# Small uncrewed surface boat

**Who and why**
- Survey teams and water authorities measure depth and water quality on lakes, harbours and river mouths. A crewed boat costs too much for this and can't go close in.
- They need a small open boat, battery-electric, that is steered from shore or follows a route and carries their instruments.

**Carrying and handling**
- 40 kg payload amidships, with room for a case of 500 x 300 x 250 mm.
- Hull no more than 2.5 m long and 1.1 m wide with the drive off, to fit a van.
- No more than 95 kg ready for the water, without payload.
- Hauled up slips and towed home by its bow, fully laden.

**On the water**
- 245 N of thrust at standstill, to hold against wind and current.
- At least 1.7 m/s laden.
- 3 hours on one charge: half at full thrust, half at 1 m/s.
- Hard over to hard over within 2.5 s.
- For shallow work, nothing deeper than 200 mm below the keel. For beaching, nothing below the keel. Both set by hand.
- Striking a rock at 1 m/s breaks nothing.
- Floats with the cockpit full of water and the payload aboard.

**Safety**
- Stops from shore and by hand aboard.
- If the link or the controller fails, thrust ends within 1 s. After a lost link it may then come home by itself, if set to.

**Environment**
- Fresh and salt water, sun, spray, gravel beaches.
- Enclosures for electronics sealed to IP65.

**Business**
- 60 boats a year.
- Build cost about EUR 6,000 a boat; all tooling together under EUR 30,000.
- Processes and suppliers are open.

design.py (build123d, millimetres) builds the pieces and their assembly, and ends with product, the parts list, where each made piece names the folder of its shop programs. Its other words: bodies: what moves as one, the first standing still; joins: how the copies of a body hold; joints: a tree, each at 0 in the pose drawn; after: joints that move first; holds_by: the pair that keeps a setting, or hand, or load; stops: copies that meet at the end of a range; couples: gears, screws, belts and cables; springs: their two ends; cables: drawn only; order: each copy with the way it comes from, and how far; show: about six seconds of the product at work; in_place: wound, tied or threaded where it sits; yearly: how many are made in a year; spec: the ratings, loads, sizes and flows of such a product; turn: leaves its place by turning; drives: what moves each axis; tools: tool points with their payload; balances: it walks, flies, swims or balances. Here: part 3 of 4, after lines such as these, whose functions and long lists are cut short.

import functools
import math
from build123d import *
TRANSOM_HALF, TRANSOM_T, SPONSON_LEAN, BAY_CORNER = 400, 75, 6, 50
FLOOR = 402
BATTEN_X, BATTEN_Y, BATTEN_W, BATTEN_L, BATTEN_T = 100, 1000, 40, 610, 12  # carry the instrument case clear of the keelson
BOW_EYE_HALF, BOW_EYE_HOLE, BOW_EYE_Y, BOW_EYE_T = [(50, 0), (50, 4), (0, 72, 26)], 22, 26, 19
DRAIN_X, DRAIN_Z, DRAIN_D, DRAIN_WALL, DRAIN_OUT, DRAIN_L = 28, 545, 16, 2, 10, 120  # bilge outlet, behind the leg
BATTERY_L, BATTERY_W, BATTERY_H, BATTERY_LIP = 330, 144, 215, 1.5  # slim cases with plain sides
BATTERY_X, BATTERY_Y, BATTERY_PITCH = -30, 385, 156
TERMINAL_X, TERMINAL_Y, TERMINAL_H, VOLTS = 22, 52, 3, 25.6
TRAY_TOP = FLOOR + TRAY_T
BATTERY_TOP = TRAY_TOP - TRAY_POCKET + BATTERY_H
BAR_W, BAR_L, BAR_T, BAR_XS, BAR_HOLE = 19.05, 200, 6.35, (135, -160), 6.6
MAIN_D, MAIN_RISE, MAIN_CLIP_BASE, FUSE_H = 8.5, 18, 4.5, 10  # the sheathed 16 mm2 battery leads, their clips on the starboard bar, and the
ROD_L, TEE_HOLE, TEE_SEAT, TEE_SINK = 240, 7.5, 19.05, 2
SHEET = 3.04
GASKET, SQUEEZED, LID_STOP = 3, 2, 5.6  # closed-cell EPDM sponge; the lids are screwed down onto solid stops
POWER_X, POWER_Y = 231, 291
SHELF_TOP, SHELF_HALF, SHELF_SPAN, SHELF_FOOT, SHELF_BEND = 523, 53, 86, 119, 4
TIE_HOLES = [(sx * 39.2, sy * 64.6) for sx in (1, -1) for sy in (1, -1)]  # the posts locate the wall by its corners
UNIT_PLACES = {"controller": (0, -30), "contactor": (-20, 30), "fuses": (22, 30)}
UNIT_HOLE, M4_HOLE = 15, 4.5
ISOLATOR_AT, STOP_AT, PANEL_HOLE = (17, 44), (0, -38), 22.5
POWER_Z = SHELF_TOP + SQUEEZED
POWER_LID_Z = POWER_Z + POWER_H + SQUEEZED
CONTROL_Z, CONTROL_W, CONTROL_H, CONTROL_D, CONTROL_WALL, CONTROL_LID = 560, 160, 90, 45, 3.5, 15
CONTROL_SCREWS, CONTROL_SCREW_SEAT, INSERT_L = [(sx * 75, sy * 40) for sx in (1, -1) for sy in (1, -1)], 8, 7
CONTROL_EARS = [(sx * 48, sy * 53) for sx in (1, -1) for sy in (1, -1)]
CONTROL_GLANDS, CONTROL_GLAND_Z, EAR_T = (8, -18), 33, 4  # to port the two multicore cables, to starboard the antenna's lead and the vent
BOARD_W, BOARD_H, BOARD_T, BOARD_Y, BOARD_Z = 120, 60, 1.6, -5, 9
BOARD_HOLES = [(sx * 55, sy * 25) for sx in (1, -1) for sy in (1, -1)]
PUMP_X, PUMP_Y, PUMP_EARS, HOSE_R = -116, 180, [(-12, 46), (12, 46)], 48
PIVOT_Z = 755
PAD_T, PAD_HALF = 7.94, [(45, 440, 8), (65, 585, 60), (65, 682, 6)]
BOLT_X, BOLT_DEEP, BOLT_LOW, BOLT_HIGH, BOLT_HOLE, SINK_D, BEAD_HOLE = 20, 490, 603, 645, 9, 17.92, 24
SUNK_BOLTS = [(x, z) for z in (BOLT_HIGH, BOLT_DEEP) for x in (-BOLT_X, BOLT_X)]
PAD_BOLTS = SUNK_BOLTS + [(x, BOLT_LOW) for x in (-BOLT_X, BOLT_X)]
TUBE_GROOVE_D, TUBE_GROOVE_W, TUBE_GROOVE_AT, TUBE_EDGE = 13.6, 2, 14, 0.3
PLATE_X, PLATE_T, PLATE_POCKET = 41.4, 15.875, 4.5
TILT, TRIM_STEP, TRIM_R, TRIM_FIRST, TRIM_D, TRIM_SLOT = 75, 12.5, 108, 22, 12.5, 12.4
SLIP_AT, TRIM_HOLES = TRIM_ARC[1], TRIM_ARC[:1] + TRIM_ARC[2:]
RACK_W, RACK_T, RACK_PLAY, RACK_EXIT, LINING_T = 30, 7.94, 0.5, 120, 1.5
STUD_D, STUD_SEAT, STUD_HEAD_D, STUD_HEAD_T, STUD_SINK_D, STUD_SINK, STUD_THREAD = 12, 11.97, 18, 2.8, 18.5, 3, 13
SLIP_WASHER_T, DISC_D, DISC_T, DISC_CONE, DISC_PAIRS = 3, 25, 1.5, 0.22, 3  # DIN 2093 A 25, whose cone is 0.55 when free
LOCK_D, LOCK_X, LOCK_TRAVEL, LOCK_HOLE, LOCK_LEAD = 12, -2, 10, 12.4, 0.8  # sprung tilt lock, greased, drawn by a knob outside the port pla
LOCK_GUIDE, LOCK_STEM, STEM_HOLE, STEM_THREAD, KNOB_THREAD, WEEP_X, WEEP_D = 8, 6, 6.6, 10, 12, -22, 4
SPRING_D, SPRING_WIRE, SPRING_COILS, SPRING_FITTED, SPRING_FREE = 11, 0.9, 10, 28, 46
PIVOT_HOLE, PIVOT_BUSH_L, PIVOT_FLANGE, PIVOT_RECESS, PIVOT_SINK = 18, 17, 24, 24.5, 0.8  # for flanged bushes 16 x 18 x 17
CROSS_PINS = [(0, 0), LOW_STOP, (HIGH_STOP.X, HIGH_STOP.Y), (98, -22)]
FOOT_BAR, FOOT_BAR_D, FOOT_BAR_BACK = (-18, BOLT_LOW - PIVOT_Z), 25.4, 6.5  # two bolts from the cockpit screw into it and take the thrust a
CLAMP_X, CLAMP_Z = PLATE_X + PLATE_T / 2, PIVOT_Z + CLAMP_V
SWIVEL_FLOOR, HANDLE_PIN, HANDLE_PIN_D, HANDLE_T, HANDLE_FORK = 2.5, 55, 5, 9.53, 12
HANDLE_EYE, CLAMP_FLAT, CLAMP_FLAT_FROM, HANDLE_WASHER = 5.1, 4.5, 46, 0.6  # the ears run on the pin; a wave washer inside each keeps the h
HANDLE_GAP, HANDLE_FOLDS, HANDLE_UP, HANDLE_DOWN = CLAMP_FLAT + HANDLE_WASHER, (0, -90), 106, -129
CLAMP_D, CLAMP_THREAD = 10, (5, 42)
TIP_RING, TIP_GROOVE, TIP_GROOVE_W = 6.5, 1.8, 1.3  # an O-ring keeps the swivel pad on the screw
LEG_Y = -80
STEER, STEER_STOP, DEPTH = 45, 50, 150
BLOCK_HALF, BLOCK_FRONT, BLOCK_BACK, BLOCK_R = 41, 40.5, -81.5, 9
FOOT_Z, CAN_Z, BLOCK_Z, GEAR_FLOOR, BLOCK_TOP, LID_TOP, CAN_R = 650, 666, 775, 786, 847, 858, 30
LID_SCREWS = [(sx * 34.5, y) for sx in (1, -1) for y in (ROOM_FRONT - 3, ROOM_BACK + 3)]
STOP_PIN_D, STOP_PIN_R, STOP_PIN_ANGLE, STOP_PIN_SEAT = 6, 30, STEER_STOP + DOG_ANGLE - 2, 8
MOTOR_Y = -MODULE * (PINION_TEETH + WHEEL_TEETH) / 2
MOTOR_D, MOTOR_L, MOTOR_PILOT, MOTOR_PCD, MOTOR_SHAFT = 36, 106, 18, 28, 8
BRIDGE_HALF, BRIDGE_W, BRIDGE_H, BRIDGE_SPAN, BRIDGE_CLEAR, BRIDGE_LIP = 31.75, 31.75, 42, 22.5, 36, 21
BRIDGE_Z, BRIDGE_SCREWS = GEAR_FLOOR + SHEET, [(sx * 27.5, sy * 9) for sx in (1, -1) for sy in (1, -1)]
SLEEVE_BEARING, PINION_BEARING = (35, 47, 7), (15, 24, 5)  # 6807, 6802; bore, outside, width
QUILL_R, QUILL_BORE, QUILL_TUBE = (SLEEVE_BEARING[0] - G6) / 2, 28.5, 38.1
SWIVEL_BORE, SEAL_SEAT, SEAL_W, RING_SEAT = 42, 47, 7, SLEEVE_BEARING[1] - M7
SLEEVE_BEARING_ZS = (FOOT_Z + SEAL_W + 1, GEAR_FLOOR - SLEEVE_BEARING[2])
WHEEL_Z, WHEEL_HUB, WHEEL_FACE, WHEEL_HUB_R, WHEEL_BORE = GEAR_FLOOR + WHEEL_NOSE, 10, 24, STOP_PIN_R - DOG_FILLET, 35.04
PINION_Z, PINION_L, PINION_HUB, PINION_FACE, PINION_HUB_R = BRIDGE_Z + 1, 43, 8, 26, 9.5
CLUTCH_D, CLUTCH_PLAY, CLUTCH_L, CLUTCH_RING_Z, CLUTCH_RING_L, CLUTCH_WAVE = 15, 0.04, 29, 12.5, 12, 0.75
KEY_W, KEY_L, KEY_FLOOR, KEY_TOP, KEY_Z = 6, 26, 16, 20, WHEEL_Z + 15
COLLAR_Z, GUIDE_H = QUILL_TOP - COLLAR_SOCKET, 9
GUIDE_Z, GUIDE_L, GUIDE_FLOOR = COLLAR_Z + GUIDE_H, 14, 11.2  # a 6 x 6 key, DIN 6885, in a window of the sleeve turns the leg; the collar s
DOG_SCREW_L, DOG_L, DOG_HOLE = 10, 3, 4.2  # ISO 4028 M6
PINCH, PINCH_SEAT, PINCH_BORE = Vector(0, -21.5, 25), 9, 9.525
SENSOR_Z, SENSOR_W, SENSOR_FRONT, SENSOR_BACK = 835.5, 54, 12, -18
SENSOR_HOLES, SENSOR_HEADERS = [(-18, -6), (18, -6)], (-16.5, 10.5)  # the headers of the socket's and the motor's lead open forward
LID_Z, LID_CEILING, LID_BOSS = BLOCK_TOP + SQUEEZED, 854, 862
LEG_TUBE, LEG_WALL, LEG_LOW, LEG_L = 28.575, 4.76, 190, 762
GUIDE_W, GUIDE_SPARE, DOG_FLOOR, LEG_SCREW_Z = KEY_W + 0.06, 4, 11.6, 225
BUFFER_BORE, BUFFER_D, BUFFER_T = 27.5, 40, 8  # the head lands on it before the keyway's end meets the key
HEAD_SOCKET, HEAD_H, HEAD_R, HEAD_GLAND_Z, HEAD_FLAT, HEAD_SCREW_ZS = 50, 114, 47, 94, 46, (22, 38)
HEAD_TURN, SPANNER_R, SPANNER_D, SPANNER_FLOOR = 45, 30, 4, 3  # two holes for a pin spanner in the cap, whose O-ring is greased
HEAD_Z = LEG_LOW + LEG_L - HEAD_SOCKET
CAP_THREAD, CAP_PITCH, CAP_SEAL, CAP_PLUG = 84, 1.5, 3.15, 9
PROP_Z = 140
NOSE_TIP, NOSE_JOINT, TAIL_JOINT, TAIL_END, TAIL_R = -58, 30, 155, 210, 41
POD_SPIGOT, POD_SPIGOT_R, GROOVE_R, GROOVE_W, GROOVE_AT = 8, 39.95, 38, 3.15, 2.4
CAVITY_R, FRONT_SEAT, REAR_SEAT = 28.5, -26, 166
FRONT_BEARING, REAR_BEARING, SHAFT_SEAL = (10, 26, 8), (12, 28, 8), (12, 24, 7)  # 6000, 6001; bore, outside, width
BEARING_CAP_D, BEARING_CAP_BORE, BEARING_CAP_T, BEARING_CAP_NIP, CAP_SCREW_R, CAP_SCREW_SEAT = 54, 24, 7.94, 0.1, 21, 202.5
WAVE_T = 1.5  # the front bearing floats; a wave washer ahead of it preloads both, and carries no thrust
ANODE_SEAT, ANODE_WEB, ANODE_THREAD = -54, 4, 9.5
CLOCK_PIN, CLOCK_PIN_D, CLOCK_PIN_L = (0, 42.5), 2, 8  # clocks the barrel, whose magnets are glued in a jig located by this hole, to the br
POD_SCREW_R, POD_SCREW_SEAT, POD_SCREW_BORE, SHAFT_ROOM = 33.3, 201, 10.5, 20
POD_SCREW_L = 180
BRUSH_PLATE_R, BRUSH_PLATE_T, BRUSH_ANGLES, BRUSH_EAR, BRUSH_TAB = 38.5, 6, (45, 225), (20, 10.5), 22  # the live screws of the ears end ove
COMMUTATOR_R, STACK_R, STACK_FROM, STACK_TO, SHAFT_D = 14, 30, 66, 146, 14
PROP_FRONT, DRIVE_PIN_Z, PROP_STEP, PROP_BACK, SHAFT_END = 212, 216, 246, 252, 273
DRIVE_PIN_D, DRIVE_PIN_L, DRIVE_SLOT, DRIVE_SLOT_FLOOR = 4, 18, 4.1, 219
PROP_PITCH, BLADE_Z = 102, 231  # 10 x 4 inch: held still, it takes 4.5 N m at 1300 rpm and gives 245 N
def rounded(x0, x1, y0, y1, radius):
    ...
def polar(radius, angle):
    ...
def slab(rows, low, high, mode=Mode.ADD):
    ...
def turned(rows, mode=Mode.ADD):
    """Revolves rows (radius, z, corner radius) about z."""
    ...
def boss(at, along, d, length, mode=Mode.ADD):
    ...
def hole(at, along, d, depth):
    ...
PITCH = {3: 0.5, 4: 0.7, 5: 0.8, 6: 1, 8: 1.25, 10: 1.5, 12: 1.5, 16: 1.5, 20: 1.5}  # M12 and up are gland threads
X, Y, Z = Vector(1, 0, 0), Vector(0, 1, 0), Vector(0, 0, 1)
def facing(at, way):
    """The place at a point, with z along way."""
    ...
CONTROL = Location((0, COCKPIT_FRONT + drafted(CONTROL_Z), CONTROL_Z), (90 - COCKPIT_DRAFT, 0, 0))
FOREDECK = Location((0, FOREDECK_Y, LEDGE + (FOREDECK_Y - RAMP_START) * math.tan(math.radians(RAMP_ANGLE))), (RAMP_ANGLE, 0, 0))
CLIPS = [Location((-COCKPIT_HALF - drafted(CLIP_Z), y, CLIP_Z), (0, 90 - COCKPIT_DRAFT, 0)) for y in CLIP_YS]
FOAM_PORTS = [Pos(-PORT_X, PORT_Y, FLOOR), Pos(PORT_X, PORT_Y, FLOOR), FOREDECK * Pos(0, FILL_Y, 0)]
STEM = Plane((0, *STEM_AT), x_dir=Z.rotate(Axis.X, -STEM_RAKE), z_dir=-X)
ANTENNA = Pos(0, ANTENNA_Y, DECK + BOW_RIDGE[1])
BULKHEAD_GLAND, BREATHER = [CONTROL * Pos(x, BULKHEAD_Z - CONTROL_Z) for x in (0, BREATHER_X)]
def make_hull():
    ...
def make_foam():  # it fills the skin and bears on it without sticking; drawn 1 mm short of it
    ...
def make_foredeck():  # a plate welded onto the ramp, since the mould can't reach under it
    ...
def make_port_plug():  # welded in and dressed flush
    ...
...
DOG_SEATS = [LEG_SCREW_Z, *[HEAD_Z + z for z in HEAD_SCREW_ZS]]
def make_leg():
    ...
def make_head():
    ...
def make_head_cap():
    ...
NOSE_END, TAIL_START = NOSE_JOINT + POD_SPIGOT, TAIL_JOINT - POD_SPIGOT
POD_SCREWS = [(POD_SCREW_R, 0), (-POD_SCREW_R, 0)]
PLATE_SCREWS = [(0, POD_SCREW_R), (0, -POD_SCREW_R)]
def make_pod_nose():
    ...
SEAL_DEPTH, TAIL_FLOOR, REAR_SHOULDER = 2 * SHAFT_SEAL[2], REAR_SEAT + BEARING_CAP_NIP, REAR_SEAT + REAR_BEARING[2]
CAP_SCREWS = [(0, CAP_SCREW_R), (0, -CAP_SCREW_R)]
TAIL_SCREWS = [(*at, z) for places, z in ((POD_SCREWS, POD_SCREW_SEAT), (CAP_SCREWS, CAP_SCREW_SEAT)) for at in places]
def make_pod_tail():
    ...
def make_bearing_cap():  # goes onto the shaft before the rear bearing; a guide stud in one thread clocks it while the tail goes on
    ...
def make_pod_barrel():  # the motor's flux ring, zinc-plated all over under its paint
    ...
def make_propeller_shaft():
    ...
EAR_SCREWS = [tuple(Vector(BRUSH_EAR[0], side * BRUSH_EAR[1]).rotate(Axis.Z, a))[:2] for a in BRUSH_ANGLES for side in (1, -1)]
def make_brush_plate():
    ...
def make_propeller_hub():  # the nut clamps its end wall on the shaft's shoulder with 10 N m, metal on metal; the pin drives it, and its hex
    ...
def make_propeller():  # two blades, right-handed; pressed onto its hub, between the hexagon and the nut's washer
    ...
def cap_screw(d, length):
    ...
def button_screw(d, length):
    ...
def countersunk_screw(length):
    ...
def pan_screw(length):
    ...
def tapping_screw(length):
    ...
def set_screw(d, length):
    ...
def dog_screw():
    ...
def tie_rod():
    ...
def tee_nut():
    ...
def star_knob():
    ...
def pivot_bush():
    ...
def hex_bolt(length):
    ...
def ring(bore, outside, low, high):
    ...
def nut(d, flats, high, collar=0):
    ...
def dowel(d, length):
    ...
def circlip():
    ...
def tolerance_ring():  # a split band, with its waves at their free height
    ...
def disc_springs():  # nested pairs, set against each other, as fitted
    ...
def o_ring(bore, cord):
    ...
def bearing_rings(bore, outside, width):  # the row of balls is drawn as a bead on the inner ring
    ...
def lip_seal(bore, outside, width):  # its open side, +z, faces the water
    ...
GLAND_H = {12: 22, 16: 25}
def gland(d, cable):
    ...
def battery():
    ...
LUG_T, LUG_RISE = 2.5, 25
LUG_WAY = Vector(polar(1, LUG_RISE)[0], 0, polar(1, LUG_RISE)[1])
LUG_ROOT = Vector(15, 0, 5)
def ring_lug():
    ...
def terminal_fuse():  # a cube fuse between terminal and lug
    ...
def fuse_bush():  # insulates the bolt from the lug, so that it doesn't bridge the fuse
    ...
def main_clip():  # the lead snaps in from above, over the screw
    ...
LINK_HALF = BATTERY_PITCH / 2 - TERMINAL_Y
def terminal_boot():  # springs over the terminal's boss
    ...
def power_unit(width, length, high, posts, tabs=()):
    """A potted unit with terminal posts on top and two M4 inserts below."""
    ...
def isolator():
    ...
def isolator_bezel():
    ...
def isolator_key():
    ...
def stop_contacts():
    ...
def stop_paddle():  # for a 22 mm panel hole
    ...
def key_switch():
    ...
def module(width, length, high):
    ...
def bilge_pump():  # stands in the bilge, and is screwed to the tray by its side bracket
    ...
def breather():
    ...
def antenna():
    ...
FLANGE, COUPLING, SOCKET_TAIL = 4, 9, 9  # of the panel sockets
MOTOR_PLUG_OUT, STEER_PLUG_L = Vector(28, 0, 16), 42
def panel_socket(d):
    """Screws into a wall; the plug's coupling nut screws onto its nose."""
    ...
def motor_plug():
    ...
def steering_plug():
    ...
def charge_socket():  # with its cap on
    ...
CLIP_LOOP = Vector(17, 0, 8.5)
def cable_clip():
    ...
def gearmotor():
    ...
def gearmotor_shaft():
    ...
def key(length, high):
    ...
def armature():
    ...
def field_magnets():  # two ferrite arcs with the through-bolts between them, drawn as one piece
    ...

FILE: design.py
def brush():
    with BuildPart() as part:
        slab(rounded(COMMUTATOR_R + 1.5, 36, -6, 6, 0), 0, 12)
        slab(rounded(COMMUTATOR_R, COMMUTATOR_R + 2, -4, 4, 0), 2, 10)
        slab(rounded(BRUSH_EAR[0] - 4, BRUSH_EAR[0] + 4, -BRUSH_EAR[1] - 3.5, BRUSH_EAR[1] + 3.5, 2), 0, 2)
        boss((BRUSH_TAB, 0, 0), -Z, 5, BRUSH_PLATE_T + 6)  # terminal
        for side in (1, -1):
            hole((BRUSH_EAR[0], side * BRUSH_EAR[1], 0), Z, 3.2, 2)
    return part.part


def anode():
    with BuildPart() as part:
        turned([(0, 0), (11, 0), (11, 9, 8), (4, 19, 2), (0, 19)])
        hole((0, 0, 0), Z, 8, 12)
    return part.part


def pod_anode():
    with BuildPart() as part:
        turned([(2.75, 0), (15, 0), (15, 5, 6), (8, 12), (4.75, 12), (4.75, ANODE_WEB), (2.75, ANODE_WEB)])
    return part.part


# ================================================================ places
UP, DOWN = Location(), Rot(180, 0, 0)
UNIT = Pos(0, LEG_Y, 0)
POD = Location((0, LEG_Y, PROP_Z), (90, 0, 0))
ROTOR = POD * Rot(0, 0, 60)
HEAD = Location((0, LEG_Y, HEAD_Z), (0, 0, HEAD_TURN))
LOCK = Location((LOCK_X, LEG_Y + LOCK_Y, LOCK_Z), (0, 90, 0))
RACK = Plane.YZ.offset(PLATE_X).location * Pos(0, PIVOT_Z, 0)
SLIP = RACK * Pos(SLIP_AT)
MOTOR = Pos(0, LEG_Y + MOTOR_Y, GEAR_FLOOR)
PINION = Pos(0, LEG_Y + MOTOR_Y, PINION_Z)
BRIDGE = Pos(0, LEG_Y + MOTOR_Y, BRIDGE_Z)
SENSOR = Pos(0, LEG_Y + MOTOR_Y, SENSOR_Z)
POWER = Pos(POWER_X, POWER_Y, POWER_Z)
SHELF = Pos(POWER_X, POWER_Y, SHELF_TOP)
POWER_LID = Pos(POWER_X, POWER_Y, POWER_LID_Z)
CONTROL_COVER = CONTROL * Pos(0, 0, CONTROL_D)
AUTOPILOT, RADIO = [CONTROL_COVER * Pos(*at, CONTROL_CEILING) for at in ((34, -12), (-40, -18))]
CONTROL_ENTRIES = [CONTROL * facing(*port) for port in CONTROL_PORTS]
BOARD = CONTROL * Pos(0, BOARD_Y, BOARD_Z)
BATTERIES = [Location((BATTERY_X, BATTERY_Y + side * BATTERY_PITCH / 2, BATTERY_TOP - BATTERY_H), (0, 0, 90 - 90 * side)) for side in (1, -1)]
TERMINALS = [Vector(BATTERY_X + sx * TERMINAL_X, BATTERY_Y + sy * LINK_HALF, BATTERY_TOP + TERMINAL_H) for sx in (-1, 1) for sy in (1, -1)]
LUGS = [Location(at + Z * rise, (0, 0, angle)) for at, rise, angle in zip(TERMINALS, (FUSE_H, 0, 0, 0), (25, -25, 0, 0))]  # plus, minus, and the two ends of the series link
MAIN_CLIPS = [Pos(*TIE_RODS[0], BATTERY_TOP + BAR_T) * Pos(at) for at in MAIN_CLIP_HOLES]
PLATE_FACE = PLATE_X + PLATE_T
SWIVEL_Y = TRANSOM_T + PAD_T
HANDLE_Y = SWIVEL_Y + SWIVEL_FLOOR + HANDLE_PIN
PIN_ENDS = [(side * X, Vector(side * PLATE_FACE, u, PIVOT_Z + v)) for side in (-1, 1) for u, v in [*CROSS_PINS, FOOT_BAR]]
SMALL_GLANDS = [
    *CONTROL_ENTRIES[:2],
    *[POWER * facing(at, -way) for at, way, d in POWER_PORTS[4:6]],
    *[HEAD * facing(Z * HEAD_GLAND_Z + way * HEAD_FLAT, way) for way in (X, Y)],
    CONTROL_ENTRIES[2], BULKHEAD_GLAND,
]
LARGE_GLANDS = [POWER * facing(at, -way) for at, way, d in POWER_PORTS[2:4]]
MOTOR_SOCKETS = [POWER * Plane(at, x_dir=-Z, z_dir=-way).location for at, way, d in POWER_PORTS[:2]]
STEER_PLACE, CHARGE_PLACE = UNIT * facing(*STEER_PORT), POWER * facing(POWER_PORTS[7][0], Y)
POSTS = {"controller": [(4, -15), (4, 18), (-24, -15), (-24, 15)], "contactor": [(0, -13), (0, 13)], "fuses": [(0, -16), (0, 16)]}
UNIT_SIZES = {"controller": (76, 54, 30), "contactor": (36, 48, 44), "fuses": (28, 52, 22)}
UNITS = {name: SHELF * Pos(at) for name, at in UNIT_PLACES.items()}
FUSE_TABS = {"logic in": (-9, 7), "drive in": (-9, 0), "drive out": (-9, -7), "charge": (9, 7), "pump": (9, 0), "logic out": (9, -7)}
BOX_SCREWS = [*[SHELF * Pos(*at, -SHEET) * DOWN for at in UNIT_HOLES + TIE_HOLES], *[POWER_LID * Pos(*at, SHEET) for at in TIE_HOLES]]

if __name__ == "__main__":
    cross_pin = make_cross_pin()
    sleeve_inner, sleeve_outer = bearing_rings(*SLEEVE_BEARING)
    pinion_inner, pinion_outer = bearing_rings(*PINION_BEARING)
    front_inner, front_outer = bearing_rings(*FRONT_BEARING)
    rear_inner, rear_outer = bearing_rings(*REAR_BEARING)
    tapper, m8_washer, dog = tapping_screw(16), ring(8.4, 16, 0, 1.6), dog_screw()
    assembly = Compound(children=[
        UP * make_hull(),  # Hull-1
        UP * make_foam(),  # Foam core-1
        FOREDECK * make_foredeck(),  # Foredeck-1
        *[place * make_port_plug() for place in FOAM_PORTS],  # Port plug
        STEM.location * Pos(0, 0, -BOW_EYE_T / 2) * make_bow_eye(),  # Bow eye-1
        ANTENNA * antenna(),  # Antenna-1
        *[place * breather() for place in (BREATHER, CONTROL_ENTRIES[3], UNIT * facing(*STEER_VENT))],  # Breather
        *[facing((x, 0, z), Y) * make_transom_sleeve() for x, z in PAD_BOLTS],  # Transom sleeve
        *[facing((x, 0, z), Y) * make_compression_tube() for x, z in PAD_BOLTS],  # Compression tube
        *[facing((x, TUBE_GROOVE_AT + TUBE_GROOVE_W / 2, z), Y) * o_ring(13, 1.5) for x, z in PAD_BOLTS],  # Tube O-ring
        Plane.XZ.location * make_outer_pad(),  # Outer pad-1
        Plane.XZ.offset(-SWIVEL_Y).location * make_inner_pad(),  # Inner pad-1
        *[facing((x, -PAD_T, z), -Y) * countersunk_screw(100) for x, z in SUNK_BOLTS],  # Pad screw
        *[facing((x, SWIVEL_Y + 1.6, BOLT_LOW), Y) * hex_bolt(110) for x in (-BOLT_X, BOLT_X)],  # Foot bolt
        *[facing((x, SWIVEL_Y, z), Y) * m8_washer for x, z in PAD_BOLTS],  # M8 washer
        *[facing((x, SWIVEL_Y + 1.6, z), Y) * nut(8, 13, 6.8) for x, z in SUNK_BOLTS],  # Pad nut
        facing((DRAIN_X, -DRAIN_OUT, DRAIN_Z), Y) * make_drain_pipe(),  # Drain pipe-1
        Pos(PUMP_X, PUMP_Y, FLOOR) * bilge_pump(),  # Bilge pump-1
        *[place * cable_clip() for place in CLIPS],  # Cable clip
        *[place * Pos(0, 0, 2) * tapping_screw(13) for place in CLIPS],  # Clip screw
        Pos(0, 0, FLOOR) * make_battery_tray(),  # Battery tray-1
        *[Pos(x, BATTEN_Y, FLOOR) * make_cargo_batten() for x in (-BATTEN_X, BATTEN_X)],  # Cargo batten
        *[place * battery() for place in BATTERIES],  # Battery
        *[Pos(*at, FLOOR + TEE_SINK) * tee_nut() for at in TIE_RODS],  # Tee nut

        *[Pos(*at, FLOOR + 1 + ROD_L) * tie_rod() for at in TIE_RODS],  # Tie rod
        *[Pos(*at, BATTERY_TOP) * make_battery_clamp() for at in TIE_RODS],  # Battery clamp
        *[Pos(*at, BATTERY_TOP + BAR_T) * star_knob() for at in TIE_RODS],  # Star knob
        *[place * main_clip() for place in MAIN_CLIPS],  # Lead clip
        *[place * Pos(0, 0, MAIN_CLIP_BASE) * cap_screw(4, 10) for place in MAIN_CLIPS],  # Lead clip screw
        *[Pos(*at, TRAY_TOP + SHEET) * tapper for at in TRAY_SCREWS],  # Tapping screw
        *[place * ring_lug() for place in LUGS],  # Ring lug
        LUGS[0] * terminal_boot(),  # Red boot-1
        *[place * terminal_boot() for place in LUGS[1:]],  # Black boot
        *[Pos(at + Z * LUG_T) * hex_bolt(12) for at in TERMINALS[1:]],  # Terminal bolt
        Pos(TERMINALS[0]) * terminal_fuse(),  # Terminal fuse-1
        LUGS[0] * fuse_bush(),  # Fuse bush-1
        LUGS[0] * Pos(0, 0, LUG_T + 1) * hex_bolt(25),  # Fuse bolt-1
        SHELF * make_power_shelf(),  # Power shelf-1
        *[SHELF * Pos(at) * make_power_post() for at in TIE_HOLES],  # Power post
        UNITS["controller"] * power_unit(*UNIT_SIZES["controller"], POSTS["controller"]),  # Speed controller-1
        UNITS["contactor"] * power_unit(*UNIT_SIZES["contactor"], POSTS["contactor"]),  # Contactor-1
        UNITS["fuses"] * power_unit(*UNIT_SIZES["fuses"], POSTS["fuses"], FUSE_TABS.values()),  # Fuse block-1
        *[place * Pos(0, 0, drop) * make_power_gasket() for place, drop in ((SHELF, 0), (POWER_LID, -GASKET))],  # Power gasket
        POWER * make_power_wall(),  # Power wall-1
        *[place * gland(16, MAIN_D + 0.4) for place in LARGE_GLANDS],  # Large gland
        *[place * panel_socket(16) for place in MOTOR_SOCKETS],  # Motor socket
        MOTOR_SOCKETS[0] * Pos(0, 0, FLANGE) * motor_plug(),  # Red plug-1
        MOTOR_SOCKETS[1] * Pos(0, 0, FLANGE) * motor_plug(),  # Black plug-1
        CHARGE_PLACE * charge_socket(),  # Charge socket-1
        POWER * facing(POWER_PORTS[6][0], -Y) * key_switch(),  # Key switch-1
        POWER_LID * make_power_lid(),  # Power lid-1
        POWER_LID * Pos(ISOLATOR_AT) * isolator(),  # Isolator-1
        POWER_LID * Pos(*ISOLATOR_AT, SHEET) * isolator_bezel(),  # Isolator bezel-1
        POWER_LID * Pos(*ISOLATOR_AT, 11) * isolator_key(),  # Isolator key-1
        POWER_LID * Pos(STOP_AT) * stop_contacts(),  # Stop contacts-1
        POWER_LID * Pos(*STOP_AT, SHEET) * stop_paddle(),  # Stop paddle-1
        *[place * ring(4.3, 9, 0, 0.8) for place in BOX_SCREWS],  # Box washer
        *[place * Pos(0, 0, 0.8) * cap_screw(4, 10) for place in BOX_SCREWS],  # Box screw
        CONTROL * control_box(),  # Control box-1
        *[CONTROL * Pos(*at, EAR_T) * tapper for at in CONTROL_EARS],  # Tapping screw
        *[place * gland(12, 6.4) for place in SMALL_GLANDS],  # Small gland
        *[place * Pos(0, 0, -CONTROL_WALL) * DOWN * nut(12, 15, 4.5) for place in CONTROL_ENTRIES],  # Gland nut
        BOARD * make_control_board(),  # Control board-1
        *[BOARD * Pos(*at, BOARD_T) * pan_screw(6) for at in BOARD_HOLES],  # Board screw
        CONTROL * facing((0, CONTROL_H / 2 - CONTROL_WALL, 23), -Y) * module(34, 34, 11),  # Satellite receiver-1
        CONTROL_COVER * control_gasket(),  # Control gasket-1
        CONTROL_COVER * control_lid(),  # Control lid-1
        AUTOPILOT * DOWN * module(44, 39, 13),  # Autopilot-1
        RADIO * DOWN * module(46, 24, 9),  # Radio-1
        *[CONTROL_COVER * Pos(*at, CONTROL_SCREW_SEAT) * cap_screw(3, 14) for at in CONTROL_SCREWS],  # Control lid screw
        Plane.YZ.offset(-PLATE_FACE).location * Pos(0, PIVOT_Z, 0) * make_bracket_plate(),  # Bracket plate-1
        RACK * make_rack_plate(),  # Rack plate-1
        RACK * make_trim_rack(),  # Trim rack-1
        SLIP * make_slip_stud(),  # Slip stud-1
        *[SLIP * Pos(0, 0, z) * ring(STUD_D + 0.2, RACK_W, 0, LINING_T) for z in (RACK_T, PLATE_T)],  # Friction washer
        SLIP * Pos(0, 0, PLATE_T + LINING_T) * ring(STUD_D + 0.2, RACK_W, 0, SLIP_WASHER_T),  # Pressure washer-1
        SLIP * Pos(0, 0, DISC_SEAT) * disc_springs(),  # Disc springs-1
        SLIP * Pos(0, 0, STUD_END) * m8_washer,  # M8 washer
        SLIP * Pos(0, 0, STUD_END + 1.6) * hex_bolt(12),  # Slip screw-1
        *[facing((0, u, PIVOT_Z + v), X) * cross_pin for u, v in CROSS_PINS],  # Cross pin
        Location((0, FOOT_BAR[0], BOLT_LOW), (0, 90, 0)) * make_foot_bar(),  # Foot bar-1
        *[facing(at, way) * ring(6.4, 18, 0, 1.6) for way, at in PIN_ENDS],  # Pin washer
        *[facing(at + way * 1.6, way) * button_screw(6, 16) for way, at in PIN_ENDS],  # Pin screw
        *[Location((side * CLAMP_X, SWIVEL_Y, CLAMP_Z), (-90, 0, 0)) * make_swivel_pad() for side in (-1, 1)],  # Swivel pad
        *[Location((side * CLAMP_X, SWIVEL_Y + SWIVEL_FLOOR, CLAMP_Z), (-90, 0, 0)) * make_clamp_screw() for side in (-1, 1)],  # Clamp screw
        *[Location((side * CLAMP_X, HANDLE_Y, CLAMP_Z), (fold, 0, 0)) * Pos(0, 0, -HANDLE_T / 2) * make_clamp_handle() for side, fold in zip((-1, 1), HANDLE_FOLDS)],  # Clamp handle
        *[facing((side * CLAMP_X - HANDLE_FORK, HANDLE_Y, CLAMP_Z), X) * dowel(HANDLE_PIN_D, 2 * HANDLE_FORK) for side in (-1, 1)],  # Handle pin
        *[facing((side * CLAMP_X + ear * CLAMP_FLAT, HANDLE_Y, CLAMP_Z), ear * X) * ring(5.3, 11, 0, 0.5) for side in (-1, 1) for ear in (-1, 1)],  # Handle washer
        *[facing((side * CLAMP_X, SWIVEL_Y + SWIVEL_FLOOR + TIP_GROOVE + TIP_GROOVE_W / 2, CLAMP_Z), Y) * o_ring(TIP_RING, 1) for side in (-1, 1)],  # Tip O-ring
        LOCK * make_lock_bolt(),  # Lock bolt-1
        LOCK * Pos(0, 0, -SPRING_FITTED) * make_lock_spring(),  # Lock spring-1
        UNIT * facing((-BLOCK_HALF, LOCK_Y, LOCK_Z), -X) * make_lock_knob(),  # Lock knob-1
        UNIT * make_steering_housing(),  # Steering housing-1
        *[facing((side * (BLOCK_HALF - PIVOT_SINK), 0, PIVOT_Z), side * X) * pivot_bush() for side in (-1, 1)],  # Pivot bush
        *[UNIT * Pos(0, 0, z) * sleeve_outer for z in SLEEVE_BEARING_ZS],  # Sleeve bearing outer
        *[UNIT * Pos(0, 0, z) * sleeve_inner for z in SLEEVE_BEARING_ZS],  # Sleeve bearing inner
        STEER_PLACE * panel_socket(12),  # Steering socket-1
        STEER_PLACE * Pos(0, 0, FLANGE) * steering_plug(),  # Steering plug-1
        *[UNIT * place * lip_seal(SLEEVE_BEARING[0], SEAL_SEAT, SEAL_W) for place in (Pos(0, 0, FOOT_Z + SEAL_W) * DOWN, Pos(0, 0, LID_BOSS - SEAL_W))],  # Sleeve seal
        *[UNIT * Pos(*at, GEAR_FLOOR - STOP_PIN_SEAT) * dowel(STOP_PIN_D, 18) for at in STOP_PINS],  # Stop pin
        MOTOR * gearmotor(),  # Gearmotor-1
        MOTOR * gearmotor_shaft(),  # Gearmotor shaft-1
        MOTOR * make_motor_plate(),  # Motor plate-1
        *[MOTOR * Pos(*at, SHEET) * cap_screw(3, 8) for at in MOTOR_SCREWS],  # Motor screw
        BRIDGE * make_pinion_bridge(),  # Pinion bridge-1
        BRIDGE * Pos(0, 0, BRIDGE_CLEAR) * pinion_outer,  # Pinion bearing outer-1
        BRIDGE * Pos(0, 0, BRIDGE_CLEAR) * pinion_inner,  # Pinion bearing inner-1
        *[BRIDGE * Pos(*at, BRIDGE_H) * cap_screw(3, 50) for at in BRIDGE_SCREWS],  # Bridge screw
        PINION * make_clutch_hub(),  # Clutch hub-1
        PINION * Pos(0, 0, CLUTCH_RING_Z) * tolerance_ring(),  # Clutch ring-1
        PINION * make_pinion(),  # Pinion-1
        PINION * facing((-MOTOR_SHAFT / 2 - 5, 0, PINION_HUB / 2), -X) * set_screw(4, 5),  # Pinion screw-1
        PINION * Pos(0, 0, PINION_L - 3) * ring(0, MOTOR_SHAFT - 0.06, 0, 3),  # Angle magnet-1
        UNIT * make_steering_sleeve(),  # Steering sleeve-1
        UNIT * Location((0, KEY_FLOOR, KEY_Z), (-90, 0, 0)) * key(KEY_L, KEY_TOP - KEY_FLOOR),  # Key-1
        UNIT * Location((0, GUIDE_FLOOR + 0.1, GUIDE_Z), (-90, 0, 0)) * key(GUIDE_L, KEY_W),  # Guide key-1
        UNIT * Location((0, 0, WHEEL_Z), (0, 0, 90)) * make_steering_wheel(),  # Steering wheel-1
        UNIT * Pos(0, 0, BLOCK_TOP) * make_steering_gasket(),  # Steering gasket-1
        UNIT * make_steering_lid(),  # Steering lid-1
        BRIDGE * make_gear_cover(),  # Gear cover-1
        SENSOR * make_sensor_board(),  # Sensor board-1
        *[SENSOR * Pos(*at, BOARD_T) * pan_screw(12) for at in SENSOR_HOLES],  # Sensor screw
        *[UNIT * Pos(*at, LID_SCREW_Z) * cap_screw(3, 16) for at in LID_SCREWS],  # Steering lid screw
        UNIT * Pos(0, 0, COLLAR_Z) * make_depth_collar(),  # Depth collar-1
        UNIT * facing(PINCH + X * PINCH_SEAT + Z * COLLAR_Z, X) * cap_screw(5, 20),  # Pinch screw-1
        UNIT * facing((QUILL_R - DOG_L + DOG_SCREW_L, 0, GUIDE_Z), X) * dog,  # Collar screw-1
        UNIT * facing((0, DOG_FLOOR + DOG_SCREW_L, DOG_SEATS[0]), Y) * dog,  # Leg screw-1
        *[UNIT * facing((0, DOG_FLOOR + DOG_SCREW_L, z), Y) * dog for z in DOG_SEATS[1:]],  # Head screw
        UNIT * Pos(0, 0, LEG_LOW) * make_leg(),  # Leg-1
        UNIT * ring(BUFFER_BORE, BUFFER_D, HEAD_Z - BUFFER_T, HEAD_Z),  # Depth buffer-1
        HEAD * make_head(),  # Head-1
        HEAD * Pos(0, 0, HEAD_H) * make_head_cap(),  # Head cap-1
        HEAD * Pos(0, 0, HEAD_H - CAP_SEAL / 2) * o_ring(81, 2.5),  # Cap O-ring-1
        POD * make_pod_nose(),  # Pod nose-1
        POD * Pos(0, 0, ANODE_SEAT) * DOWN * pod_anode(),  # Pod anode-1
        POD * Pos(0, 0, ANODE_SEAT - ANODE_WEB) * DOWN * cap_screw(5, 12),  # Anode screw-1
        POD * Pos(*CLOCK_PIN, NOSE_JOINT - CLOCK_PIN_L / 2) * dowel(CLOCK_PIN_D, CLOCK_PIN_L),  # Clock pin-1
        POD * make_pod_barrel(),  # Pod barrel-1
        POD * field_magnets(),  # Field magnet-1
        POD * make_pod_tail(),  # Pod tail-1
        *[POD * Pos(0, 0, joint + way * (GROOVE_AT + GROOVE_W / 2)) * o_ring(75, 2.5) for joint, way in ((NOSE_JOINT, 1), (TAIL_JOINT, -1))],  # Pod O-ring
        *[POD * Pos(at) * ring(5.3, 10, 0, 1) for at in TAIL_SCREWS],  # Sealing washer
        *[POD * Pos(*at, POD_SCREW_SEAT + 1) * cap_screw(5, POD_SCREW_L) for at in POD_SCREWS],  # Pod screw
        POD * Pos(0, 0, NOSE_END) * make_brush_plate(),  # Brush plate-1
        *[POD * Pos(*at, NOSE_END + BRUSH_PLATE_T) * cap_screw(3, 12) for at in PLATE_SCREWS],  # Brush plate screw
        *[POD * Location((0, 0, NOSE_END + BRUSH_PLATE_T), (0, 0, angle)) * brush() for angle in BRUSH_ANGLES],  # Brush
        *[POD * Pos(*at, NOSE_END + BRUSH_PLATE_T + 2) * pan_screw(8) for at in EAR_SCREWS],  # Brush screw
        POD * Pos(0, 0, FRONT_SEAT - FRONT_BEARING[2]) * front_outer,  # Front bearing outer-1
        POD * Pos(0, 0, FRONT_SEAT - FRONT_BEARING[2]) * front_inner,  # Front bearing inner-1
        POD * Pos(0, 0, REAR_SEAT) * rear_outer,  # Rear bearing outer-1
        POD * Pos(0, 0, REAR_SEAT) * rear_inner,  # Rear bearing inner-1
        POD * Pos(0, 0, FRONT_SEAT - FRONT_BEARING[2] - WAVE_T) * ring(20.5, 25.5, 0, WAVE_T),  # Wave washer-1
        POD * Pos(0, 0, REAR_SEAT - BEARING_CAP_T) * make_bearing_cap(),  # Bearing cap-1
        *[POD * Pos(*at, CAP_SCREW_SEAT + 1) * cap_screw(5, 45) for at in CAP_SCREWS],  # Bearing cap screw
        ROTOR * Pos(0, 0, REAR_SHOULDER) * circlip(),  # Shaft circlip-1
        *[POD * Pos(0, 0, TAIL_END - k * SHAFT_SEAL[2]) * lip_seal(*SHAFT_SEAL) for k in (2, 1)],  # Shaft seal
        ROTOR * make_propeller_shaft(),  # Propeller shaft-1
        ROTOR * armature(),  # Armature-1
        ROTOR * facing((0, -DRIVE_PIN_L / 2, DRIVE_PIN_Z), Y) * dowel(DRIVE_PIN_D, DRIVE_PIN_L),  # Drive pin-1
        ROTOR * make_propeller_hub(),  # Propeller hub-1
        ROTOR * make_propeller(),  # Propeller-1
        ROTOR * Pos(0, 0, PROP_BACK) * ring(8.4, 24, 0, 2),  # Propeller washer-1
        ROTOR * Pos(0, 0, PROP_BACK + 2) * nut(8, 13, 6.8, 2.4),  # Propeller nut-1
        ROTOR * Pos(0, 0, PROP_BACK + 11.2) * anode(),  # Anode-1
    ])


# ================================================================ product
def copies(name, first, last=None):
    """Names 1 to first, or first to last."""
    return [f"{name}-{k}" for k in (range(first, last + 1) if last else range(1, first + 1))]


def one(*names):
    return [f"{name}-1" for name in names]


def xyz(vector):
    return [round(c, 3) for c in Vector(vector)]


def put(names, way, travel):
    return {"put": [names] if isinstance(names, str) else names, "from": xyz(way), "travel": travel}


def group(name, first, *steps):
    return {"group": name, "steps": [{"put": [first] if isinstance(first, str) else first}, *steps]}


def made(name, material, finish, **more):
    return {name: {"folder": name.lower().replace(" ", "_"), "material": material, "finish": finish, **more}}


def unit(name, material, finish, grams, *threads, **more):
    return {"bought": name, "material": material, "finish": finish, "grams": grams, **({"threads": list(threads)} if threads else {}), **more}


def thread(d, start, way, length, male=False, pitch=None):
    return {"male": male, "d": d, "pitch": pitch or PITCH[d], "from": xyz(start), "to": xyz(Vector(start) + way * length)}


def on(place, x=0, y=0, z=0):
    """A point of a placed piece, in the boat's frame."""
    return (place * Pos(x, y, z)).position


def cable(d, finish, *rows):
    """Rows are (body, point) or (body, point, direction); left out, the direction runs from neighbour to neighbour."""
    points = [Vector(row[1]) for row in rows]
    chords = [(b - a).normalized() for a, b in zip(points, points[1:])]
    ways = [Vector(row[2]) if len(row) > 2 else a + b for row, a, b in zip(rows, chords[:1] + chords, chords + chords[-1:])]
    return {"d": d, "finish": finish, "through": [[row[0], xyz(p), xyz(way.normalized())] for row, p, way in zip(rows, points, ways)]}


def through(body, place, length, inward):
    """The two rows of a cable that passes a gland."""
    way = Plane(place).z_dir * (-1 if inward else 1)
    rows = [(body, on(place, z=length + 1), way), (body, on(place, z=-9), way)]
    return rows if inward else rows[::-1]


def post(name, k):
    return on(UNITS[name], *POSTS[name][k], UNIT_SIZES[name][2] + 6)


def fuse_tab(name):
    return on(UNITS["fuses"], *FUSE_TABS[name], UNIT_SIZES["fuses"][2] + 6)


def boxed(*rows):
    return placed("hull", POWER, *rows)


def core(k, finish, end, *between):
    """One core of the cable that enters the power box by signal gland k."""
    return cable(1.6, finish, through("hull", SMALL_GLANDS[2 + k], GLAND_H[12], True)[1], *boxed(*between), ("hull", end, -Z))


def lug_end(place):
    mouth = LUG_ROOT + LUG_WAY * 16
    return "hull", on(place, *mouth), on(place, *LUG_WAY) - place.position


def in_clip(place):
    return [("hull", on(place, x, 0, MAIN_RISE), X) for x in (-6, 6)]


def placed(body, place, *rows):
    """Cable rows from points (x, y, z) or (x, y, z, direction) of a placed piece."""
    return [(body, on(place, *row[:3]), *[on(place, *way) - place.position for way in row[3:]]) for row in rows]


def socket_lead(k, finish):
    """From the speed controller to a motor socket."""
    start = post("controller", 2 + k)
    back = on(MOTOR_SOCKETS[k], z=-SOCKET_TAIL)
    return cable(5.5, finish, ("hull", start, Z), ("hull", (start.X, start.Y, back.Z - start.X + back.X), Z), ("hull", back, -X))


def motor_lead(k, finish, *loop):
    """From its plug, by a bight in the stern that pays out for depth and steering, to the head, and down the leg to a brush."""
    side, tab = 2 * k - 1, polar(BRUSH_TAB, BRUSH_ANGLES[1 - k])
    return cable(
        5.5, finish, ("hull", on(MOTOR_SOCKETS[k], *(MOTOR_PLUG_OUT + Z * FLANGE)), -Z), *loop,
        *through("leg", SMALL_GLANDS[5 - k], GLAND_H[12], True),
        ("leg", (side * 4, LEG_Y, HEAD_Z + HEAD_SOCKET), -Z), ("leg", (side * 4, LEG_Y, PROP_Z + CAVITY_R + 8 * k), -Z),
        *([] if k else [("leg", on(POD, -20, 2, 6))]), ("leg", on(POD, *tab, NOSE_END - 6), -Y))


def along_port_side(k):
    """From the control box aft through the clips."""
    x, y, z = CLIP_LOOP
    return [
        *through("hull", SMALL_GLANDS[k], GLAND_H[12], False),
        ("hull", (-130, 1474, 570 - 24 * k), (-0.5, -1, 0)), ("hull", (-205, 1325, 578 - 18 * k)), ("hull", (-262, 1130, 580 - 10 * k)),
        *[("hull", on(place, x + 6.4 * k - 3.2, y, z), -Y) for place in CLIPS[::-1]]]


ALLOY, SHEET_ALLOY, STAINLESS, BEARING_STEEL = "aluminium 6061-T6", "aluminium 5052-H32", "stainless steel 316", "bearing steel 100Cr6"
A4 = {"material": STAINLESS, "finish": "stainless steel"}
ANODISED, HULL_BLACK, BLACK, RED = "black anodised", "#17171a plastic", "black plastic", "#c4202a plastic"
RED_LEAD, BLACK_LEAD = "#c4202a rubber", "black rubber"
SIDES = ("port", "starboard")
AFT, OUT_OF_BOX, OFF_WALL = -Y, Plane(CONTROL).z_dir, Plane(CLIPS[0]).z_dir
GEARMOTOR = "planetary gear motor 36 mm 24 V 1 A 27 rpm 5 Nm with power-off brake, keyed shaft"
MOTOR_SET = "frameless permanent-magnet DC motor 24 V 600 W, 4.5 Nm at 1300 rpm, 1650 rpm idle"
ISOLATOR, STOP = "battery isolator switch 100 A 48 V with key, IP67", "latching emergency stop switch 22 mm with paddle, 10 A, IP67"
ENCLOSURE = "moulded polycarbonate enclosure 160 x 90 x 60, IP67, with feet, M3 inserts and silicone lid seal, supplied drilled"
TERMINAL_FUSE = "battery terminal fuse 100 A 58 V for an M8 bolt, with insulating bush"
ISOLATOR_POSTS = [on(POWER_LID * Pos(ISOLATOR_AT), side * 9, -4, -36) for side in (1, -1)]
STOP_POSTS = [on(POWER_LID * Pos(STOP_AT), side * 8, 0, -38) for side in (1, -1)]
KEY_BACK = on(POWER, *POWER_PORTS[6][0]) + Y * 14
CHARGE_PINS = [on(CHARGE_PLACE, z=-14) + X * side * 4 for side in (1, -1)]
COIL_TABS = [on(UNITS["contactor"], x, -UNIT_SIZES["contactor"][1] / 2, 36) for x in (-8, -14)]
CONTROLLER_TOP = UNIT_SIZES["controller"][2]
DOG_SCREW = unit("dog-point set screw ISO 4028 M6 x 10 A4", STAINLESS, "stainless steel", 2, thread(6, Z * 0, -Z, DOG_SCREW_L - DOG_L, male=True))
HOSE_Y, HOSE_BEND = DRAIN_L - DRAIN_OUT + HOSE_R, DRAIN_Z + HOSE_R

product = {
    "name": "Small uncrewed surface boat",
    "yearly": 60,
    "balances": True,  # it swims: the water carries it, and it doesn't stand on its skeg
    "pieces": {
        **made("Hull", "HDPE", HULL_BLACK),
        **made("Foredeck", "HDPE", HULL_BLACK),
        **made("Battery tray", "HDPE", HULL_BLACK),
        **made("Cargo batten", "HDPE", HULL_BLACK),
        **made("Battery clamp", ALLOY, "white paint"),
        **made("Outer pad", ALLOY, ANODISED),
        **made("Inner pad", ALLOY, ANODISED),
        **made("Transom sleeve", "HDPE", HULL_BLACK),
        **made("Power shelf", SHEET_ALLOY, "aluminium"),
        **made("Power wall", "aluminium 6063-T6", "white paint"),
        **made("Power lid", SHEET_ALLOY, "white paint"),
        **made("Power gasket", "foam", "black foam"),
        **made("Power post", ALLOY, "aluminium"),
        **made("Control board", "FR4", "green plastic"),
        **made("Sensor board", "FR4", "green plastic"),
        **made("Bracket plate", ALLOY, ANODISED),
        **made("Cross pin", STAINLESS, "stainless steel"),
        **made("Foot bar", ALLOY, ANODISED),
        **made("Clamp screw", STAINLESS, "stainless steel", threads=[thread(CLAMP_D, Z * CLAMP_THREAD[0], Z, CLAMP_THREAD[1] - CLAMP_THREAD[0], male=True)]),
        **made("Swivel pad", ALLOY, "aluminium"),
        **made("Lock bolt", STAINLESS, "stainless steel", threads=[thread(LOCK_STEM, Z * LOCK_END, Z, STEM_THREAD, male=True)]),
        **made("Lock spring", "stainless steel 304", "stainless steel"),
        **made("Clamp handle", ALLOY, ANODISED),
        **made("Steering housing", "aluminium A356", "black paint"),
        **made("Steering lid", "PA12", BLACK),
        **made("Steering gasket", "foam", "black foam"),
        **made("Pinion bridge", ALLOY, "aluminium"),
        **made("Steering sleeve", ALLOY, "aluminium"),
        **made("Steering wheel", "acetal (POM)", "white plastic"),
        **made("Pinion", STAINLESS, "stainless steel"),
        **made("Motor plate", SHEET_ALLOY, "aluminium"),
        **made("Depth collar", ALLOY, ANODISED),
        **made("Leg", ALLOY, ANODISED),
        **made("Head", ALLOY, "aluminium", threads=[thread(CAP_THREAD, Z * HEAD_H, -Z, CAP_PLUG + 1.5, pitch=CAP_PITCH)]),
        **made("Head cap", ALLOY, "aluminium", threads=[thread(CAP_THREAD, -Z * CAP_SEAL, -Z, CAP_PLUG - CAP_SEAL, male=True, pitch=CAP_PITCH)]),
        **made("Pod nose", "aluminium A356", "black paint"),
        **made("Pod barrel", "mild steel S235", "black paint"),
        **made("Pod tail", "aluminium A356", "black paint"),
        **made("Propeller shaft", STAINLESS, "stainless steel"),
        **made("Brush plate", "phenolic laminate", "#6b3f22 plastic"),
        **made("Propeller", "PA12", BLACK),
        **made("Port plug", "HDPE", HULL_BLACK),
        **made("Bow eye", "HDPE", HULL_BLACK),
        **made("Drain pipe", "HDPE", HULL_BLACK),
        **made("Compression tube", STAINLESS, "stainless steel"),
        **made("Rack plate", ALLOY, ANODISED),
        **made("Trim rack", ALLOY, ANODISED),
        **made("Slip stud", STAINLESS, "stainless steel"),
        **made("Lock knob", ALLOY, ANODISED, threads=[thread(LOCK_STEM, Z * 0, Z, KNOB_THREAD)]),
        **made("Clutch hub", "phosphor bronze", "bronze"),
        **made("Gear cover", "PA12", BLACK),
        **made("Bearing cap", ALLOY, "aluminium"),
        **made("Propeller hub", STAINLESS, "stainless steel"),
        "Control box": unit(ENCLOSURE, "PC", BLACK, 175, *[thread(3, at, -Z, INSERT_L) for at in [*[(x, y + BOARD_Y, BOARD_Z) for x, y in BOARD_HOLES], *[(x, y, CONTROL_D) for x, y in CONTROL_SCREWS]]]),
        "Control lid": unit(ENCLOSURE, "PC", BLACK, 80),
        "Control gasket": unit(ENCLOSURE, "silicone", "white rubber", 2),
        "Antenna": unit("low-profile deck antenna 2.4 GHz, M12 stud with O-ring, IP67, with 1 m coaxial lead", "ASA", BLACK, 25, thread(12, Z * 0, -Z, 9, male=True)),
        "Terminal fuse": unit(TERMINAL_FUSE, "copper", "tin", 16),
        "Fuse bush": unit(TERMINAL_FUSE, "phenolic laminate", BLACK, 0.3),
        "Lead clip": unit("snap-in stand-off cable clip 8.5 mm for an M4 screw", "PA6", "white plastic", 2),
        "Friction washer": unit("friction washer 12.2 x 30 x 1.5, rigid moulded marine brake lining, friction 0.3 to 0.45 wet or dry", "phenolic laminate", "dark grey plastic", 1.6),
        "Pressure washer": unit("plain washer 12.2 x 30 x 3 A4, black", STAINLESS, "blackened steel", 14),
        "Disc springs": unit("stack of six stainless disc springs DIN 2093 25 x 12.2 x 1.5 in three pairs, 10.65 high when free", "stainless spring steel 301", "blackened steel", 26),

        "Clutch ring": unit("tolerance ring 15 x 12 for a slip clutch, 5.5 to 7.5 Nm, split spring clip of 0.3 strip", "stainless spring steel 301", "steel", 1.3, flexible=True),
        "Shaft circlip": unit("circlip DIN 471 12 x 1", "stainless spring steel 301", "steel", 0.5, flexible=True),
        "Propeller washer": unit("large washer ISO 7093 M8 A4", STAINLESS, "stainless steel", 6),
        "Foam core": unit("two-part polyurethane pouring resin, rises to a rigid closed-cell core of 32 kg/m3", "polyurethane resin", "#e3d7a4 plastic", 7900),
        "Breather": unit("membrane breather vent M12 x 1.5 with O-ring", "PA6", BLACK, 3, thread(12, Z * 0, -Z, 9, male=True)),
        "Tee nut": unit("tee nut M6 x 9 A4", STAINLESS, "stainless steel", 5, thread(6, Z * 9, -Z, 10.4)),
        "Star knob": unit("star knob 32 mm, female M6 A4", "PA6", BLACK, 12, thread(6, Z * 0, Z, 14)),
        "Motor socket": unit("keyed single-pole panel socket M16, 100 A, IP67", "PA6", BLACK, 16, thread(16, Z * 0, -Z, SOCKET_TAIL, male=True), thread(16, Z * FLANGE, Z, COUPLING, male=True, pitch=1)),
        **{f"{colour} plug": unit(f"angled single-pole plug with coupling nut, keyed for {pole}, 100 A, IP67", "PA6", finish, 22, thread(16, Z * 0, Z, COUPLING + 0.5, pitch=1)) for colour, pole, finish in (("Red", "plus", RED), ("Black", "minus", BLACK))},
        "Steering socket": unit("M12 panel socket, 8 poles, 2 A, IP67", "brass C360", "nickel", 12, thread(12, Z * 0, -Z, SOCKET_TAIL, male=True), thread(12, Z * FLANGE, Z, COUPLING, male=True, pitch=1)),
        "Steering plug": unit("M12 cable plug, 8 poles, A-coded, 2 A, IP67", "PA6", BLACK, 15, thread(12, Z * 0, Z, COUPLING + 0.5, pitch=1)),
        "Charge socket": unit("keyed two-pole charging socket M20 with screw cap, 30 A, IP67", "PA6", BLACK, 20, thread(20, Z * 0, -Z, 14, male=True)),
        "Bilge pump": unit("bilge pump 24 V 1.2 A 30 l/min with float switch and non-return valve", "ABS", "dark grey plastic", 320),
        "Cable clip": unit("P-clip 14 mm", "PA6", BLACK, 2),
        "Battery": unit("sealed marine LiFePO4 battery 12.8 V 100 Ah, IP67, with BMS protection and thermistor", "ABS", "white plastic", 10500,
                        *[thread(8, (side * TERMINAL_X, -TERMINAL_Y, BATTERY_H + TERMINAL_H), -Z, 12) for side in (1, -1)]),
        "Ring lug": unit("tinned ring lug 16 mm2 M8", "copper", "tin", 14),
        **{f"{colour} boot": unit("rubber terminal boot for an M8 ring lug", "rubber EPDM", finish, 5) for colour, finish in (("Red", RED_LEAD), ("Black", BLACK_LEAD))},
        **{piece: unit(name, "ABS", finish, grams, *[thread(4, Y * side * UNIT_HOLE, Z, 7) for side in (1, -1)]) for piece, name, finish, grams in (
            ("Speed controller", "reversing DC speed controller 24 V 80 A with current output", "aluminium", 190),
            ("Contactor", "DC contactor 24 V coil 100 A", BLACK, 140),
            ("Fuse block", "fuse block 32 V with fuses 60 A, 25 A and 3 A on its bus, and two separate 5 A", BLACK, 60))},
        "Isolator": unit(ISOLATOR, "PA6", BLACK, 70, thread(22, Z * SHEET, Z, 11 - SHEET, male=True, pitch=1.5)),
        "Isolator bezel": unit(ISOLATOR, "PA6", BLACK, 12, thread(22, Z * 0, Z, 9, pitch=1.5)),
        "Isolator key": unit(ISOLATOR, "brass C360", "brass", 22),
        "Stop contacts": unit(STOP, "PA6", BLACK, 35, thread(22, Z * 0, -Z, 10, pitch=1.5)),
        "Stop paddle": unit(STOP, "PA6", RED, 25, thread(22, -Z * SHEET, -Z, 8, male=True, pitch=1.5)),
        "Key switch": unit("lanyard kill switch M12, 1 A, IP67", "PA6", BLACK, 12, thread(12, Z * 0, -Z, 14, male=True)),
        "Satellite receiver": unit("GNSS receiver with compass 5 V 0.05 A", "ABS", BLACK, 18),
        "Autopilot": unit("autopilot with inertial sensors 5 V 0.3 A", "ABS", BLACK, 35),
        "Radio": unit("control and telemetry radio 2.4 GHz LoRa 5 V 0.2 A, with antenna socket, link and latching stop outputs", "ABS", BLACK, 12),
        "Gearmotor": unit(GEARMOTOR, "steel C45", "zinc steel", 440, *[thread(3, at, -Z, 6.5) for at in MOTOR_SCREWS]),
        "Gearmotor shaft": unit(GEARMOTOR, "steel C45", "steel", 14),
        "Angle magnet": unit("diametric magnet 8 x 3", "steel C45", "nickel", 1),
        "Key": unit("parallel key DIN 6885-3 6 x 4 x 26", STAINLESS, "stainless steel", 5),
        "Guide key": unit("parallel key DIN 6885 A 6 x 6 x 14", STAINLESS, "stainless steel", 4),
        "Pivot bush": unit("flanged plain bush 16 x 18 x 17", "acetal (POM)", BLACK, 2),
        "Depth buffer": unit("buffer ring 27.5 x 40 x 8, polyurethane 90 Shore A", "TPU", "black rubber", 6),
        "Wave washer": unit("wave spring washer 20.5 x 25.5 x 0.3 for a 6000 bearing, 2.7 high when free", "spring steel", "steel", 1),
        "Sealing washer": unit("bonded seal M5, 316 ring with NBR lip", STAINLESS, "stainless steel", 0.4),
        "Pod anode": unit("zinc button anode 30 mm", "zinc", "zinc", 40),
        "Sleeve seal": unit("NBR shaft seal 35 x 47 x 7 with stainless garter, packed with grease", "rubber NBR", "black rubber", 9),
        "Shaft seal": unit("NBR shaft seal 12 x 24 x 7", "rubber NBR", "black rubber", 4),
        "Armature": unit(MOTOR_SET, "electrical steel M400-50A", "copper", 1750),
        "Field magnet": unit(MOTOR_SET, "ferrite", "dark grey paint", 710),
        "Brush": unit(MOTOR_SET, "brass C260", "brass", 14),
        "Anode": unit("zinc anode cap M8", "zinc", "zinc", 32, thread(8, Z * 0, Z, 12)),
        "Pin washer": unit("large washer ISO 7093 M6 A4", STAINLESS, "stainless steel", 3),
        "Pod screw": unit(f"through-bolt M5 x {POD_SCREW_L} with socket head, A4", STAINLESS, "stainless steel", 29, thread(5, -Z * POD_SCREW_L, Z, 25, male=True)),
        **{piece: DOG_SCREW for piece in ("Collar screw", "Leg screw", "Head screw")},
        **{f"{end} bearing {part}": unit(f"sealed {kind}ball bearing {number}-2RS", material, "steel", grams)
           for end, number, kind, material, rings in (("Front", 6000, "", BEARING_STEEL, (14, 6)), ("Rear", 6001, "", BEARING_STEEL, (14, 6)), ("Pinion", 6802, "", BEARING_STEEL, (5, 2)), ("Sleeve", 6807, "stainless ", "stainless steel 420", (20, 9)))
           for part, grams in zip(("outer", "inner"), rings)},
        **{piece: {"bought": name, **(A4 if name.startswith(("ISO", "TAPPING", "ROD")) else {})} for piece, name in {
            "Pad screw": "ISO10642 M8x100", "Pad nut": "ISO4032 M8", "Foot bolt": "ISO4017 M8x110", "M8 washer": "ISO7089 M8", "Propeller nut": "ISO7040 M8", "Terminal bolt": "ISO4017 M8x12",
            "Tapping screw": "TAPPING 4.2x16", "Clip screw": "TAPPING 4.2x13", "Fuse bolt": "ISO4017 M8x25", "Lead clip screw": "ISO4762 M4x10", "Slip screw": "ISO4017 M8x12", "Tie rod": f"ROD M6x{ROD_L}",
            "Box screw": "ISO4762 M4x10", "Box washer": "NYLON M4", "Board screw": "ISO7045 M3x6", "Control lid screw": "ISO4762 M3x14",
            "Large gland": "GLAND M16", "Small gland": "GLAND M12", "Pin screw": "ISO7380 M6x16", "Handle pin": "ISO2338 5x24", "Tip O-ring": "ORING 6.5x1",
            "Motor screw": "ISO4762 M3x8", "Pinion screw": "ISO4026 M4x5", "Sensor screw": "ISO7045 M3x12", "Bridge screw": "ISO4762 M3x50", "Brush plate screw": "ISO4762 M3x12", "Steering lid screw": "ISO4762 M3x16", "Stop pin": "ISO2338 6x18",
            "Pinch screw": "ISO4762 M5x20", "Cap O-ring": "ORING 81x2.5", "Tube O-ring": "ORING 13x1.5", "Pod O-ring": "ORING 75x2.5",
            "Anode screw": "ISO4762 M5x12", "Clock pin": "ISO2338 2x8", "Brush screw": "ISO7045 M3x8", "Bearing cap screw": "ISO4762 M5x45", "Drive pin": f"ISO2338 {DRIVE_PIN_D}x{DRIVE_PIN_L}"}.items()},
        "Gland nut": unit("gland lock nut M12 x 1.5", "PA6", BLACK, 1, thread(12, Z * 0, Z, 4.5)),
        "Handle washer": {"bought": "DIN137 M5", "material": "stainless spring steel 301", "finish": "stainless steel"},
    },
    "bodies": {
        "hull": ["Hull-1"],
        **{f"{side} handle": [f"Clamp handle-{k + 1}"] for k, side in enumerate(SIDES)},
        "lock": one("Lock bolt", "Lock knob"),
        "housing": [*one("Steering housing", "Steering lid", "Steering gasket", "Gearmotor", "Motor plate", "Pinion bridge", "Pinion bearing outer", "Gear cover", "Sensor board", "Lock spring", "Steering socket", "Steering plug"), "Breather-3",
                    *[c for name in ("Stop pin", "Pivot bush", "Sleeve bearing outer", "Sleeve seal", "Sensor screw") for c in copies(name, 2)], *[c for name in ("Motor screw", "Bridge screw", "Steering lid screw") for c in copies(name, 4)]],
        "pinion": one("Pinion", "Clutch hub", "Clutch ring", "Gearmotor shaft", "Pinion screw", "Pinion bearing inner", "Angle magnet"),
        "sleeve": [*one("Steering sleeve", "Key", "Guide key", "Steering wheel", "Depth collar", "Pinch screw", "Collar screw"), *copies("Sleeve bearing inner", 2)],
        "leg": [*one("Leg", "Depth buffer", "Head", "Head cap", "Cap O-ring", "Pod nose", "Leg screw", "Pod anode", "Anode screw", "Clock pin", "Pod barrel", "Pod tail", "Field magnet", "Brush plate", "Front bearing outer", "Rear bearing outer", "Wave washer", "Bearing cap"),
                *copies("Small gland", 5, 6), *copies("Brush screw", 4), *copies("Sealing washer", 4),
                *[c for name in ("Head screw", "Brush plate screw", "Pod O-ring", "Bearing cap screw", "Pod screw", "Brush", "Shaft seal") for c in copies(name, 2)]],
        "rotor": one("Propeller shaft", "Armature", "Front bearing inner", "Rear bearing inner", "Shaft circlip", "Drive pin", "Propeller hub", "Propeller", "Propeller washer", "Propeller nut", "Anode"),
    },
    "joins": [
        *[[piece, "Hull-1", "weld"] for piece in [*one("Foredeck", "Battery tray", "Bow eye", "Drain pipe"), *copies("Transom sleeve", 6), *copies("Port plug", 3), *copies("Cargo batten", 2)]],
        *[[c, "Battery tray-1", "press"] for c in copies("Tee nut", 2)],
        ["Red boot-1", "Terminal fuse-1", "clamp"], *[[c, f"Battery-{k}", "clamp"] for c, k in zip(copies("Black boot", 3), (2, 1, 2))],
        ["Satellite receiver-1", "Control box-1", "glue"], ["Autopilot-1", "Control lid-1", "glue"], ["Radio-1", "Control lid-1", "glue"],  # on adhesive foam pads
        *[[f"Handle pin-{k}", f"Clamp screw-{k}", "press"] for k in (1, 2)],  # the screws turn only to mount the outboard, so they have no joints
        ["Slip stud-1", "Trim rack-1", "press"], ["Clutch ring-1", "Clutch hub-1", "clamp"], ["Clutch ring-1", "Pinion-1", "press"], ["Propeller hub-1", "Propeller-1", "press"],
        *[[c, "Steering housing-1", "press"] for c in [*copies("Pivot bush", 2), *copies("Sleeve bearing outer", 2), *copies("Stop pin", 2), "Sleeve seal-1"]], ["Sleeve seal-2", "Steering lid-1", "press"],
        ["Pinion bearing outer-1", "Pinion bridge-1", "press"], ["Angle magnet-1", "Pinion-1", "glue"],
        ["Leg-1", "Pod nose-1", "glue"], ["Depth buffer-1", "Leg-1", "press"], ["Field magnet-1", "Pod barrel-1", "glue"],
        ["Clock pin-1", "Pod nose-1", "press"], *[[c, "Pod tail-1", "press"] for c in copies("Shaft seal", 2)],
        *[[c, "Propeller shaft-1", "press"] for c in one("Armature", "Front bearing inner", "Rear bearing inner", "Drive pin")],
    ],
    "joints": [
        {"name": "tilt", "type": "hinge", "on": "hull", "moves": "housing", "at": [0, 0, PIVOT_Z], "axis": [-1, 0, 0], "range": [0, TILT], "after": {"tilt lock": LOCK_TRAVEL}, "holds_by": ["Lock bolt-1", "Trim rack-1"]},
        {"name": "tilt lock", "type": "slide", "on": "housing", "moves": "lock", "at": xyz(LOCK.position), "axis": [-1, 0, 0], "range": [0, LOCK_TRAVEL]},
        {"name": "steering", "type": "hinge", "on": "housing", "moves": "sleeve", "at": [0, LEG_Y, GEAR_FLOOR], "axis": [0, 0, 1], "range": [-STEER, STEER]},
        {"name": "pinion", "type": "hinge", "on": "housing", "moves": "pinion", "at": [0, LEG_Y + MOTOR_Y, GEAR_FLOOR], "axis": [0, 0, 1]},
        {"name": "depth", "type": "slide", "on": "sleeve", "moves": "leg", "at": [0, LEG_Y, GUIDE_Z], "axis": [0, 0, 1], "range": [0, DEPTH], "holds_by": ["Depth collar-1", "Leg-1"]},
        {"name": "propeller", "type": "hinge", "on": "leg", "moves": "rotor", "at": [0, LEG_Y - BLADE_Z, PROP_Z], "axis": [0, 1, 0]},
        *[{"name": f"{side} fold", "type": "hinge", "on": "hull", "moves": f"{side} handle", "at": [(2 * k - 1) * CLAMP_X, HANDLE_Y, CLAMP_Z], "axis": [1, 0, 0],
           "range": [HANDLE_DOWN - HANDLE_FOLDS[k], HANDLE_UP - HANDLE_FOLDS[k]], "holds_by": [f"Handle washer-{2 * k + 1}", f"Clamp handle-{k + 1}"]} for k, side in enumerate(SIDES)],
    ],
